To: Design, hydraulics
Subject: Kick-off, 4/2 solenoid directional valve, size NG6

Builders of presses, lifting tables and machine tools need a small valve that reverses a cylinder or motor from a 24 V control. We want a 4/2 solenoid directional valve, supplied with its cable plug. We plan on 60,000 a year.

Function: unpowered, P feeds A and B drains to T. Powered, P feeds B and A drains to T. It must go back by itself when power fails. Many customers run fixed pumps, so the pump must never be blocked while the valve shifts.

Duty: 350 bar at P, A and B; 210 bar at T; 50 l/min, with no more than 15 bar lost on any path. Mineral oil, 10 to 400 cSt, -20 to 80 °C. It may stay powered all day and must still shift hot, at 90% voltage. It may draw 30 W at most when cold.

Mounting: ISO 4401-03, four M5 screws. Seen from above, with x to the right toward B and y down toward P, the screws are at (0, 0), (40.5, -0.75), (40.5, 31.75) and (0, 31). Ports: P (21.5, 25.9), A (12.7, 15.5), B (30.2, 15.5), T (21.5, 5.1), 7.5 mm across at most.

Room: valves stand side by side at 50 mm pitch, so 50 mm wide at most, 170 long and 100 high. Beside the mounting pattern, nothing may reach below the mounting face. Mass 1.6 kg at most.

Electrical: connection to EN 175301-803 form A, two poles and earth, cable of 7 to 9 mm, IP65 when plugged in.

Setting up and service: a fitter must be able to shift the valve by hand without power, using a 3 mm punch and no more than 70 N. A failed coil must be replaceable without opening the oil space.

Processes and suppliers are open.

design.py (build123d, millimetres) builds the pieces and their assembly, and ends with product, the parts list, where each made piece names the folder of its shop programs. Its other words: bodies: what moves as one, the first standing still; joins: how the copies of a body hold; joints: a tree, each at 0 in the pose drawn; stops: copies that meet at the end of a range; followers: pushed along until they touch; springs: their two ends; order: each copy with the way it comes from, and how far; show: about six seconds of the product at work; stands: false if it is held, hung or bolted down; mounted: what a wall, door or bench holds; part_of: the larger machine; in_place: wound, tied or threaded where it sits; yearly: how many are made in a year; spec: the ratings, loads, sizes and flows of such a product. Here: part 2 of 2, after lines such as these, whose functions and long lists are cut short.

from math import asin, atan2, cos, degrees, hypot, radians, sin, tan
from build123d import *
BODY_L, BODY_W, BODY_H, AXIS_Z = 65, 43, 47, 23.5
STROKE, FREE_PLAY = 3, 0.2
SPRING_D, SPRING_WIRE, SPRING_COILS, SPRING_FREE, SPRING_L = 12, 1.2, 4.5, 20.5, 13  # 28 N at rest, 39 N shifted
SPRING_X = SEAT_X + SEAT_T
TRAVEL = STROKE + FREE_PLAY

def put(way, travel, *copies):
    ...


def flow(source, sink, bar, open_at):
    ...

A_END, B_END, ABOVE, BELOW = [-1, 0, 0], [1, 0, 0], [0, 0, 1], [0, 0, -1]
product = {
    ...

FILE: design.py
    # the coil pulls the armature away from the override pin; the spring returns it all but the free play
    "followers": [{"joint": "armature", "between": ["Armature-1", "Override pin-1"], "toward": -1},
                  {"joint": "spool", "between": ["Spool-1", "Push pin-1"], "toward": -1}],
    "stops": [{"joint": "spool", "at": 0, "between": ["Spool-1", "Pole-1"]},
              {"joint": "armature", "at": TRAVEL, "between": ["Shim-1", "Pole-1"]},
              {"joint": "override", "at": 0, "between": ["Override pin-1", "Tube end-1"]}],
    "springs": [{"copy": "Return spring-1", "from": ["spool", [SPRING_X, 0, AXIS_Z]], "to": ["valve", [SPRING_X + SPRING_L, 0, AXIS_Z]]}],
    "order": [
        {"group": "plunger", "steps": [{"put": ["Armature-1"]}, put(B_END, 5, "Shim-1"), put(B_END, 10, "Push pin-1")]},
        {"group": "button", "steps": [{"put": ["Override pin-1"]}, put(A_END, 20, "Override O-ring-1")]},
        {"group": "closure", "steps": [{"put": ["Tube end-1"]}, put(B_END, 8, "Tube end O-ring-1"), put(B_END, 25, "@button")]},
        {"group": "brazed tube", "steps": [{"put": ["Pole-1"]}, put(A_END, 10, "Gap ring-1"), put(A_END, 10, "Core tube-1")]},
        {"group": "tube", "steps": [
            {"put": ["@brazed tube"]}, put(A_END, 63, "Liner-1"), put(A_END, 98, "@plunger"),
            put(A_END, 25, "@closure"), put(B_END, 10, "Bore O-ring-1")]},
        {"group": "wound bobbin", "steps": [
            {"put": ["Bobbin-1"]}, put(ABOVE, 10, "Power terminal-1", "Power terminal-2"), {"put": ["Winding-1"], "in_place": "wound"}]},
        {"group": "earth", "steps": [{"put": ["Earth washer-1"]}, put(ABOVE, 8, "Earth terminal-1")]},
        {"group": "coil", "steps": [
            {"put": ["Can-1"]}, put(B_END, 63, "@wound bobbin"), put(B_END, 12, "@earth"), put(A_END, 10, "Flux washer-1"),
            put(ABOVE, 20, "Threaded insert-1"),
            put(ABOVE, 40, "Overmould-1")]},  # shot in place, with the threaded insert held in the mould
        {"group": "plug", "steps": [{"put": [
            "Plug housing-1", "Contact insert-1", "Grommet-1", "Thrust washer-1", "Gland nut-1",
            *(f"{name}-{n}" for name in ("Contact", "Clamp pillar", "Clamp screw") for n in (1, 2, 3))]}]},
        {"group": "cap", "steps": [{"put": ["End plug-1"]}, put(A_END, 10, "Bore O-ring-2")]},
        {"put": ["Body-1"]},
        put(A_END, 12, "@tube"), put(B_END, 60, "Spool-1"), put(B_END, 15, "Spool washer-1"), put(B_END, 15, "Return spring-1"),
        put(B_END, 18, "@cap"), put(BELOW, 5, *[f"Port O-ring-{n}" for n in (1, 2, 3, 4)]),
        put(A_END, 88, "Coil O-ring-1"), put(A_END, 93, "@coil"), put(A_END, 30, "Coil O-ring-2"), put(A_END, 30, "Coil nut-1"),
        put(ABOVE, 10, "Nameplate-1"), put(ABOVE, 10, "Nameplate screw-1", "Nameplate screw-2"),
        put(ABOVE, 18, "Gasket-1"), put(ABOVE, 18, "@plug"), put(ABOVE, 8, "Sealing washer-1"), put(ABOVE, 32, "Centre screw-1"),
    ],
    "show": [{"move": {joint: at}, "seconds": 1.5} for joint in ("armature", "override") for at in (TRAVEL, 0)],
    "stands": False, "mounted": ["Body-1"], "part_of": "hydraulic subplate",
    "spec": {
        "volts": 24, "watts": 27, "ip": 65, "size": [159, 45, 89], "grams": 1490,  # watts when cold; IP65 with a cable in the gland
        "mates": [["Body-1", "NG6 valve"], ["Overmould-1", "coil A"]],
        "work": [{"drive": "override", "by": "hand", "out": "spool", "travel": STROKE},  # with a 3 mm punch
                 # the solenoid at mid-stroke, hot and at 90% voltage, against the peak flow force of 50 l/min at 350 bar
                 {"drive": "armature", "by": "motor", "out": "spool", "travel": STROKE, "newtons": 23, "rated": 62}],
        "loads": [{"in": "Body-1", "bar": 350}, *[{"in": copy, "bar": 210} for copy in ("Core tube-1", "Gap ring-1", "End plug-1")],
                  {"on": "Tube end-1", "newtons": 5300, "way": A_END}],
        "flows": [flow("P", "A", 350, 0), flow("B", "T", 210, 0), flow("P", "B", 350, TRAVEL), flow("A", "T", 210, TRAVEL)],
    },
}
